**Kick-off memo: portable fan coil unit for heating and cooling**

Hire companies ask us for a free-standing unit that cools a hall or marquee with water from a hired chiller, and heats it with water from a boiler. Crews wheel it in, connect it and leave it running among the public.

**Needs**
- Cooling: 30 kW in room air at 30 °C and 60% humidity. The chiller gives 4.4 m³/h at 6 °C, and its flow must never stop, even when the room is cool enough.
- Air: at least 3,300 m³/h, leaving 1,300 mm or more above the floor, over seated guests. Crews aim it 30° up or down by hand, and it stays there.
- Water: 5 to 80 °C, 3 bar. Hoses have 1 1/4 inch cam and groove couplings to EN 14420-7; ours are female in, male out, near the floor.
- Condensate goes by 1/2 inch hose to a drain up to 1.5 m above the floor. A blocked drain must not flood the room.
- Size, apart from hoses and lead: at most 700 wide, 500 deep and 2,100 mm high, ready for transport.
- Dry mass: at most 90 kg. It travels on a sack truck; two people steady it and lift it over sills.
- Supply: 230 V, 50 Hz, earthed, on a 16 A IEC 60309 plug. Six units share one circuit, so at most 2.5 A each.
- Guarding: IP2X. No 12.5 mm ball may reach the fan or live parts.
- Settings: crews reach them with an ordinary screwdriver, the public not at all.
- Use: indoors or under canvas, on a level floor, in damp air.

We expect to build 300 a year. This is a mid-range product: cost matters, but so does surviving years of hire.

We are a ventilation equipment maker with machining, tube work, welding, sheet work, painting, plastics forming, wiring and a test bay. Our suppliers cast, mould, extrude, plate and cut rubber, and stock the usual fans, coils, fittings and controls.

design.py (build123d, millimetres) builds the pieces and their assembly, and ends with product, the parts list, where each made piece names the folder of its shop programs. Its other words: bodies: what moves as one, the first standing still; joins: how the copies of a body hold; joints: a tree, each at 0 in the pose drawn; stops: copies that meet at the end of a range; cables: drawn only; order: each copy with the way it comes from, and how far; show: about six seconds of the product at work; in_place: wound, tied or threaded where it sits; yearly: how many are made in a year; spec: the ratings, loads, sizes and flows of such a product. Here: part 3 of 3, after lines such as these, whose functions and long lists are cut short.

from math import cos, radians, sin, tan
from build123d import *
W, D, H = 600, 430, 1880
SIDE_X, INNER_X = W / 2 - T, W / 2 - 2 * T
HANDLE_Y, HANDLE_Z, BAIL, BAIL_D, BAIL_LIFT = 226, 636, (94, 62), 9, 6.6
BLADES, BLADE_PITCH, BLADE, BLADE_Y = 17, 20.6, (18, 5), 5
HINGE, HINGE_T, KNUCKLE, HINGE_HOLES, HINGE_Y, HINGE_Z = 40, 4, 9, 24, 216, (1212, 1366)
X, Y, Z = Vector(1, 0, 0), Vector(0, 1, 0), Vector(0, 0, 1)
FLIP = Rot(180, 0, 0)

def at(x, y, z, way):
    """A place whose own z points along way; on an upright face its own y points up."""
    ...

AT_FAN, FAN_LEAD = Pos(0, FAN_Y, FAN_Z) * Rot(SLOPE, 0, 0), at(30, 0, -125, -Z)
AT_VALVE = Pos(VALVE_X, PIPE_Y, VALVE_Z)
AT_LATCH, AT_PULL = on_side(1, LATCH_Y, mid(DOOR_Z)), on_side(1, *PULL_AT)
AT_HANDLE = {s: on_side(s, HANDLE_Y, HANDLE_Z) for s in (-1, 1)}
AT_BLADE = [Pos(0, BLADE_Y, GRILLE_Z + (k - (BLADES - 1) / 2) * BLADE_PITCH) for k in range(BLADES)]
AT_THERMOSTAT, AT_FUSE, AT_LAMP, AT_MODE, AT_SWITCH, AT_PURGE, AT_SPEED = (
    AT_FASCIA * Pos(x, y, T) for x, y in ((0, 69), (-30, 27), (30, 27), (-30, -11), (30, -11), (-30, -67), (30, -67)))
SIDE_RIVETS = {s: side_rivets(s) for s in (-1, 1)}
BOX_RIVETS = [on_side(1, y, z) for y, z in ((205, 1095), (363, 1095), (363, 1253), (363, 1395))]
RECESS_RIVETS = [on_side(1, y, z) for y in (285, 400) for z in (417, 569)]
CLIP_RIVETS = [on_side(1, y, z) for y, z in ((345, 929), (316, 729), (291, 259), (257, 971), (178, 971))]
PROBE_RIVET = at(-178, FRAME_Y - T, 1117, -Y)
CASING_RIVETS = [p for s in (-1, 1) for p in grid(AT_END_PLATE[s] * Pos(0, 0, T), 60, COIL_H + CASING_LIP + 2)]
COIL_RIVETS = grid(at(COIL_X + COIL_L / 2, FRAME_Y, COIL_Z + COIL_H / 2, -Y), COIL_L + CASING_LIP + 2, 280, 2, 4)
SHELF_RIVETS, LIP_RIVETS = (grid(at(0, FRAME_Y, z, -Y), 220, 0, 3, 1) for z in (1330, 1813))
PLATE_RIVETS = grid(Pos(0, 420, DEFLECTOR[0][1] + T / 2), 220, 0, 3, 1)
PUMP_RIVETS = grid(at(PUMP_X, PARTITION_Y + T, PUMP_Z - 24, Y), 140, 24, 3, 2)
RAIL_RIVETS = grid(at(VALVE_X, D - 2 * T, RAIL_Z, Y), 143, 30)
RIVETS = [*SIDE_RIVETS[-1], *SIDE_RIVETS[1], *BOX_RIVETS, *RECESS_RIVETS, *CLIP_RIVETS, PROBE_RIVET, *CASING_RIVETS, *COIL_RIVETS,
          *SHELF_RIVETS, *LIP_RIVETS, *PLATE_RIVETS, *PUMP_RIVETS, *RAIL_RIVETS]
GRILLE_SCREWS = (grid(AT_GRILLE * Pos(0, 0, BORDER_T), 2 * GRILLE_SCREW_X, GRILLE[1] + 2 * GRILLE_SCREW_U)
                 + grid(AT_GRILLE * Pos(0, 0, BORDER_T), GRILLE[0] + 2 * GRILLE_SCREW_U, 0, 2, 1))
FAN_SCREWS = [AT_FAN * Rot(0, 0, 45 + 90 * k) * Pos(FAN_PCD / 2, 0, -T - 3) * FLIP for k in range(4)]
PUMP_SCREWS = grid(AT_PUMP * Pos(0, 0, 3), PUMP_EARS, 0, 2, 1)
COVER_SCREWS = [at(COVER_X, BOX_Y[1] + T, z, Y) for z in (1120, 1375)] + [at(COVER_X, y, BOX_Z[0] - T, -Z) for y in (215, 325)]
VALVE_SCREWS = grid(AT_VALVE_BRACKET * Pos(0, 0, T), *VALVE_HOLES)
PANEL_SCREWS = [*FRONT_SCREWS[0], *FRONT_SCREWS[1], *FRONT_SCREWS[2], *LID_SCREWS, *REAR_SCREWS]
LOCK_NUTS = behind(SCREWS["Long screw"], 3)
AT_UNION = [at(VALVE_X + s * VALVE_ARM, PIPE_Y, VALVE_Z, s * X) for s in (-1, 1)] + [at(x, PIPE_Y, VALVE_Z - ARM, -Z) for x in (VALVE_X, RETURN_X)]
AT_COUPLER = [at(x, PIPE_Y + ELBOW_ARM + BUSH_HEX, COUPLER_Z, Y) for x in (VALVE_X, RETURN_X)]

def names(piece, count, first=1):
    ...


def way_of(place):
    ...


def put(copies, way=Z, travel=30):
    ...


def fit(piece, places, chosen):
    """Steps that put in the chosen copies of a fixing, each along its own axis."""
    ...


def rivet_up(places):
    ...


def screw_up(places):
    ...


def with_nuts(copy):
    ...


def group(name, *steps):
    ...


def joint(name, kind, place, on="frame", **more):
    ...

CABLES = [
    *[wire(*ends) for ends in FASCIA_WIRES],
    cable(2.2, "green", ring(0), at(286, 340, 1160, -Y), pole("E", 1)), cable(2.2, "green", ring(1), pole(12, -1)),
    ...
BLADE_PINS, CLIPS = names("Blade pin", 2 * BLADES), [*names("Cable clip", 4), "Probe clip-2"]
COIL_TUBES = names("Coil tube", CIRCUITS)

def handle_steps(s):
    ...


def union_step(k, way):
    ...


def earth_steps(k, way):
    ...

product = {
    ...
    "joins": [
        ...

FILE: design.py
        ["Thermostat-1", "Fascia-1", "snap"],  # drawn up by two sliding side clips
        ["Fan switch-1", "Fascia-1", "snap"], ["Mode switch-1", "Fascia-1", "snap"],
        *[[f"Grommet-{k + 1}", f"{piece}-1", "snap"] for k, piece in enumerate(("Control box", "Coil frame", "Partition", "Partition"))],

        ["Finger pull-1", "Door-1", "snap"],
        # a blind rivet clamps each clip to the side
        *[[f"Rivet-{RIVETS.index(p) + 1}", copy, "stake"] for p, clip_name in zip(CLIP_RIVETS, CLIPS) for copy in (clip_name, "Right side-1")],
        ["Probe-1", "Probe clip-1", "clamp"],

        ["Speed knob-1", "Speed shaft-1", "press"],  # a leaf spring in the knob grips the flat
    ],
    "joints": [
        joint("fan", "hinge", AT_FAN),
        joint("valve", "hinge", AT_VALVE, range=[0, 180]),
        # the couplers turn to either side while the unions' nuts are slack, and these then lock them
        joint("inlet", "hinge", AT_UNION[2] * FLIP, range=[-90, 90], holds_by=["Union tail-3", "Union-3"]),
        joint("outlet", "hinge", AT_UNION[3] * FLIP, range=[-90, 90], holds_by=["Union tail-4", "Union-4"], after={"inlet": 90}),
        joint("door", "hinge", at(SIDE_X + KNUCKLE / 2, HINGE_Y, HINGE_Z[0], -Z), range=[0, 180], after={"latch": 90}),
        joint("latch", "hinge", AT_LATCH, on="door", range=[0, 90], holds_by=["Latch stud-1", "Latch housing-1"]),
        *[joint(f"{name} bail", "hinge", AT_HANDLE[s] * at(0, 0, BAIL_LIFT, -X), range=[0, 90], holds_by="hand") for name, s in (("left", -1), ("right", 1))],
        joint("fan switch", "hinge", AT_SWITCH * at(0, 0, 1.1, X), range=[0, 16]),
        joint("mode", "hinge", AT_MODE * at(0, 0, 1.1, X), range=[-8, 8]),
        joint("purge", "slide", AT_PURGE * FLIP, range=[0, 3]),
        joint("speed", "hinge", AT_SPEED * FLIP, range=[0, 300]),
        *[joint(f"blade {k + 1}", "hinge", place * at(0, 0, 0, X), holds_by=[f"Blade-{k + 1}", "Friction strip-1"]) for k, place in enumerate(AT_BLADE)],
    ],
    "stops": [{"joint": f"{name} bail", "at": 90, "between": [f"Bail-{k}", f"Handle plate-{k}"]} for k, name in ((1, "left"), (2, "right"))]
    + [{"joint": "door", "at": 0, "between": ["Door-1", "Control box-1"]}],
    "cables": CABLES,
    "order": [
        group("left side", *with_nuts("Left side-1"), *handle_steps(-1), put("Left lining", X)),
        group("coil", put(["Fins", "Left end plate", "Right end plate", *COIL_TUBES]), put("Coil cover-1", -Z), put("Coil cover-2"),
              *rivet_up(CASING_RIVETS), put(["Flow header", "Return header"], -X),
              put(["Header plug-1", "Header plug-3"], -Z), put(["Header plug-2", "Header plug-4"], Z), put(["Flow pipe", "Return stub"], Y),
              put("Vent tee", Y), put("Return pipe", -Z), put("Air vent")),
        group("tray", put("Drip tray"), put("Tray end-1", -X), put("Tray end-2", X), put("Drain stub", -Z), put("Drain valve", -Z), put("Drain clip", -Z, 45),
              put(names("Pipe gland", 2) + names("Cable gland", 2, 4), -Z), put(names("Pipe gland nut", 2) + names("Cable gland nut", 2, 4))),
        group("valves", put(["Diverter valve", "Valve shutter"]), union_step(1, -X), union_step(2, X), put("Elbow", -X), put("Tee", X), union_step(3, -Z), union_step(4, -Z),
              put(names("Push-fit", 2)), put(names("Street elbow", 2), -Z), put(names("Coupler bush", 2), Y),
              put(["Inlet coupler", "Outlet coupler"], Y), put("Valve bracket", Y), *screw_up(VALVE_SCREWS), put("Valve rail", Y), *rivet_up(RAIL_RIVETS),
              put("Cable gland-7", -Y), put("Cable gland nut-7", Y)),
        group("water side", put("@coil"), put("@tray", -Z, 130), put("@valves", -Z, 40), put("Coil frame", -Y), *rivet_up(COIL_RIVETS),
              {"put": ["Front seal-1"], "in_place": "poured"}, put("Shelf"), *rivet_up(SHELF_RIVETS), put("Grommet-2", -Y), put("Probe clip", -Y), *rivet_up([PROBE_RIVET]), put("Probe", X, 30)),
        group("hose", put("Pump hose"), put("Hose clip", -Z, 15)),
        group("pump", put("Condensate pump"), put("@hose")),
        group("partition", put("Partition"), put(names("Standoff", 2, 3), Y), put(names("Grommet", 2, 3), -Y), put(["Condensate socket", "Cable gland-6"], Y),
              put(["Socket nut", "Cable gland nut-6"], -Y), *earth_steps(2, -Y), put("Pump bracket", -Y), *rivet_up(PUMP_RIVETS),
              put("@pump", -Y, 130), *screw_up(PUMP_SCREWS), *fit("Lock nut", LOCK_NUTS, LOCK_NUTS[4:]),
              put("Lower terminal strip", -Y), put(names("Strip screw", 2, 3), -Y)),
        group("outlet frame", put("Outlet frame"), put("Outlet mesh", Y)),
        group("fan", put("Fan plate"), put("Fan collar", way_of(AT_FAN)), put(["Fan motor", "Impeller"], way_of(AT_FAN * FLIP), 60), *screw_up(FAN_SCREWS),
              *fit("Lock nut", LOCK_NUTS, LOCK_NUTS[:4]), put("Deflector"), *rivet_up(PLATE_RIVETS), put("@outlet frame", -Y), *rivet_up(LIP_RIVETS)),
        group("controls", *with_nuts("Control box-1"), put(names("Standoff", 2), X), put("Fascia", -X, 120), *earth_steps(1, -X),
              put(["Thermostat", "Fuse holder", "Power lamp"], X, 70), put(["Fan switch", "Fan rocker"], X, 60), put(["Mode switch", "Mode rocker"], X, 60),
              put(["Purge switch", "Purge button"], X, 70), put(["Fuse holder nut", "Lamp nut", "Purge nut"], -X, 45), put(["Speed control", "Speed shaft"], -X),
              put("Speed control nut", X), put("Speed knob", X),
              put("Main terminal strip", -X), put(names("Strip screw", 2), -X),
              put(["Grommet-1", *names("Cable gland", 3)], -Z), put(names("Cable gland nut", 3), Z, 12)),
        group("door", put("Door"), put("Finger pull", X), put(["Latch housing", "Latch stud"], X), put("Latch nut", -X),
              put(names("Hinge fixed leaf", 2) + names("Hinge door leaf", 2), X),
              put(names("Hinge screw", 4, 5), X), put(names("Hinge nut", 4, 5), -X)),
        group("right side", *with_nuts("Right side-1"), *handle_steps(1), put(["Recess box", *CLIPS], -X), put("@door", X), put("Latch cam", -X), put("Latch screw", -X),
              {"put": ["@controls"], "path": [[0, 5.5, 0], [-30, 0, 0]]}, *rivet_up(BOX_RIVETS + RECESS_RIVETS + CLIP_RIVETS),
              put("Right lining", -X, 130), put(names("Hinge screw", 4), X), put(names("Hinge nut", 4), -X, 12)),
        group("grille", put("Grille rail-2"), put("Grille stile-1", -X), put("Grille stile-2", X), put("Grille rail-1"), put(names("Friction strip", 2), Y),
              put(names("Blade", BLADES), -Y), put(BLADE_PINS[:BLADES], -X, 20), put(BLADE_PINS[BLADES:], X, 20)),
        group("upper front", *with_nuts("Upper front-1"), put("@grille", -Y), *screw_up(GRILLE_SCREWS)),
        *[group(f"rear {k}", put(f"Rear panel-{k}"), put(f"Rear lining-{k}", -Y), *[put(f"Rear seal-{k}")] * (k < 3)) for k in (1, 2, 3)],
        put("Base"), put("@left side", -X), put("@water side", X, W), put("@partition", X, W), put("@fan", X, W), *rivet_up(SIDE_RIVETS[-1]),
        put("@right side", X, 130), *rivet_up(SIDE_RIVETS[1]), put("Mains plug"), put("Box cover", -X), *screw_up(COVER_SCREWS),  # once it is wired
        put(["Lower front", "Intake front"], -Y, 50), put("@upper front", -Y, 50),
        *[put(f"@rear {k}", Y) for k in (1, 2, 3)], put("Lid"), *screw_up(PANEL_SCREWS),
    ],
    "show": [
        {"move": {"latch": 90}, "seconds": 0.5}, {"move": {"door": 120}, "seconds": 0.8}, {"light": True, "seconds": 0.2},
        {"move": {"fan switch": 16, "mode": 8, "speed": 240, "valve": 180}, "seconds": 0.7},
        {"move": {"fan": 720, **{f"blade {k + 1}": -30 for k in range(BLADES)}}, "seconds": 1.5, "steady": True},
        {"move": {"fan": 1800, "right bail": 90, **{f"blade {k + 1}": 30 for k in range(BLADES)}}, "seconds": 2.2, "steady": True},
    ],
    "spec": {
        "size": [None, None, H], "grams": 80000, "volts": 230, "watts": 510,
        "ip": 20,  # slots and mesh of 8 mm keep a 12.5 mm ball from the fan
        "loads": [*[{"in": copy, "bar": 3} for copy in ("Flow header-1", "Return pipe-1", "Coil tube-1")],
                  {"joint": "right bail", "newtons": 390}, {"on": "Outlet coupler-1", "newtons": 200, "way": [0, -1, 0]}],
        "flows": [{"of": "water", "bar": 3, "in": list((AT_COUPLER[0] * Pos(0, 0, 55)).position), "out": list((AT_COUPLER[1] * Pos(0, 0, 55)).position),
                   "open": {"valve": 180}, "bore": 6}],  # in each of the 18 circuits
    },
}
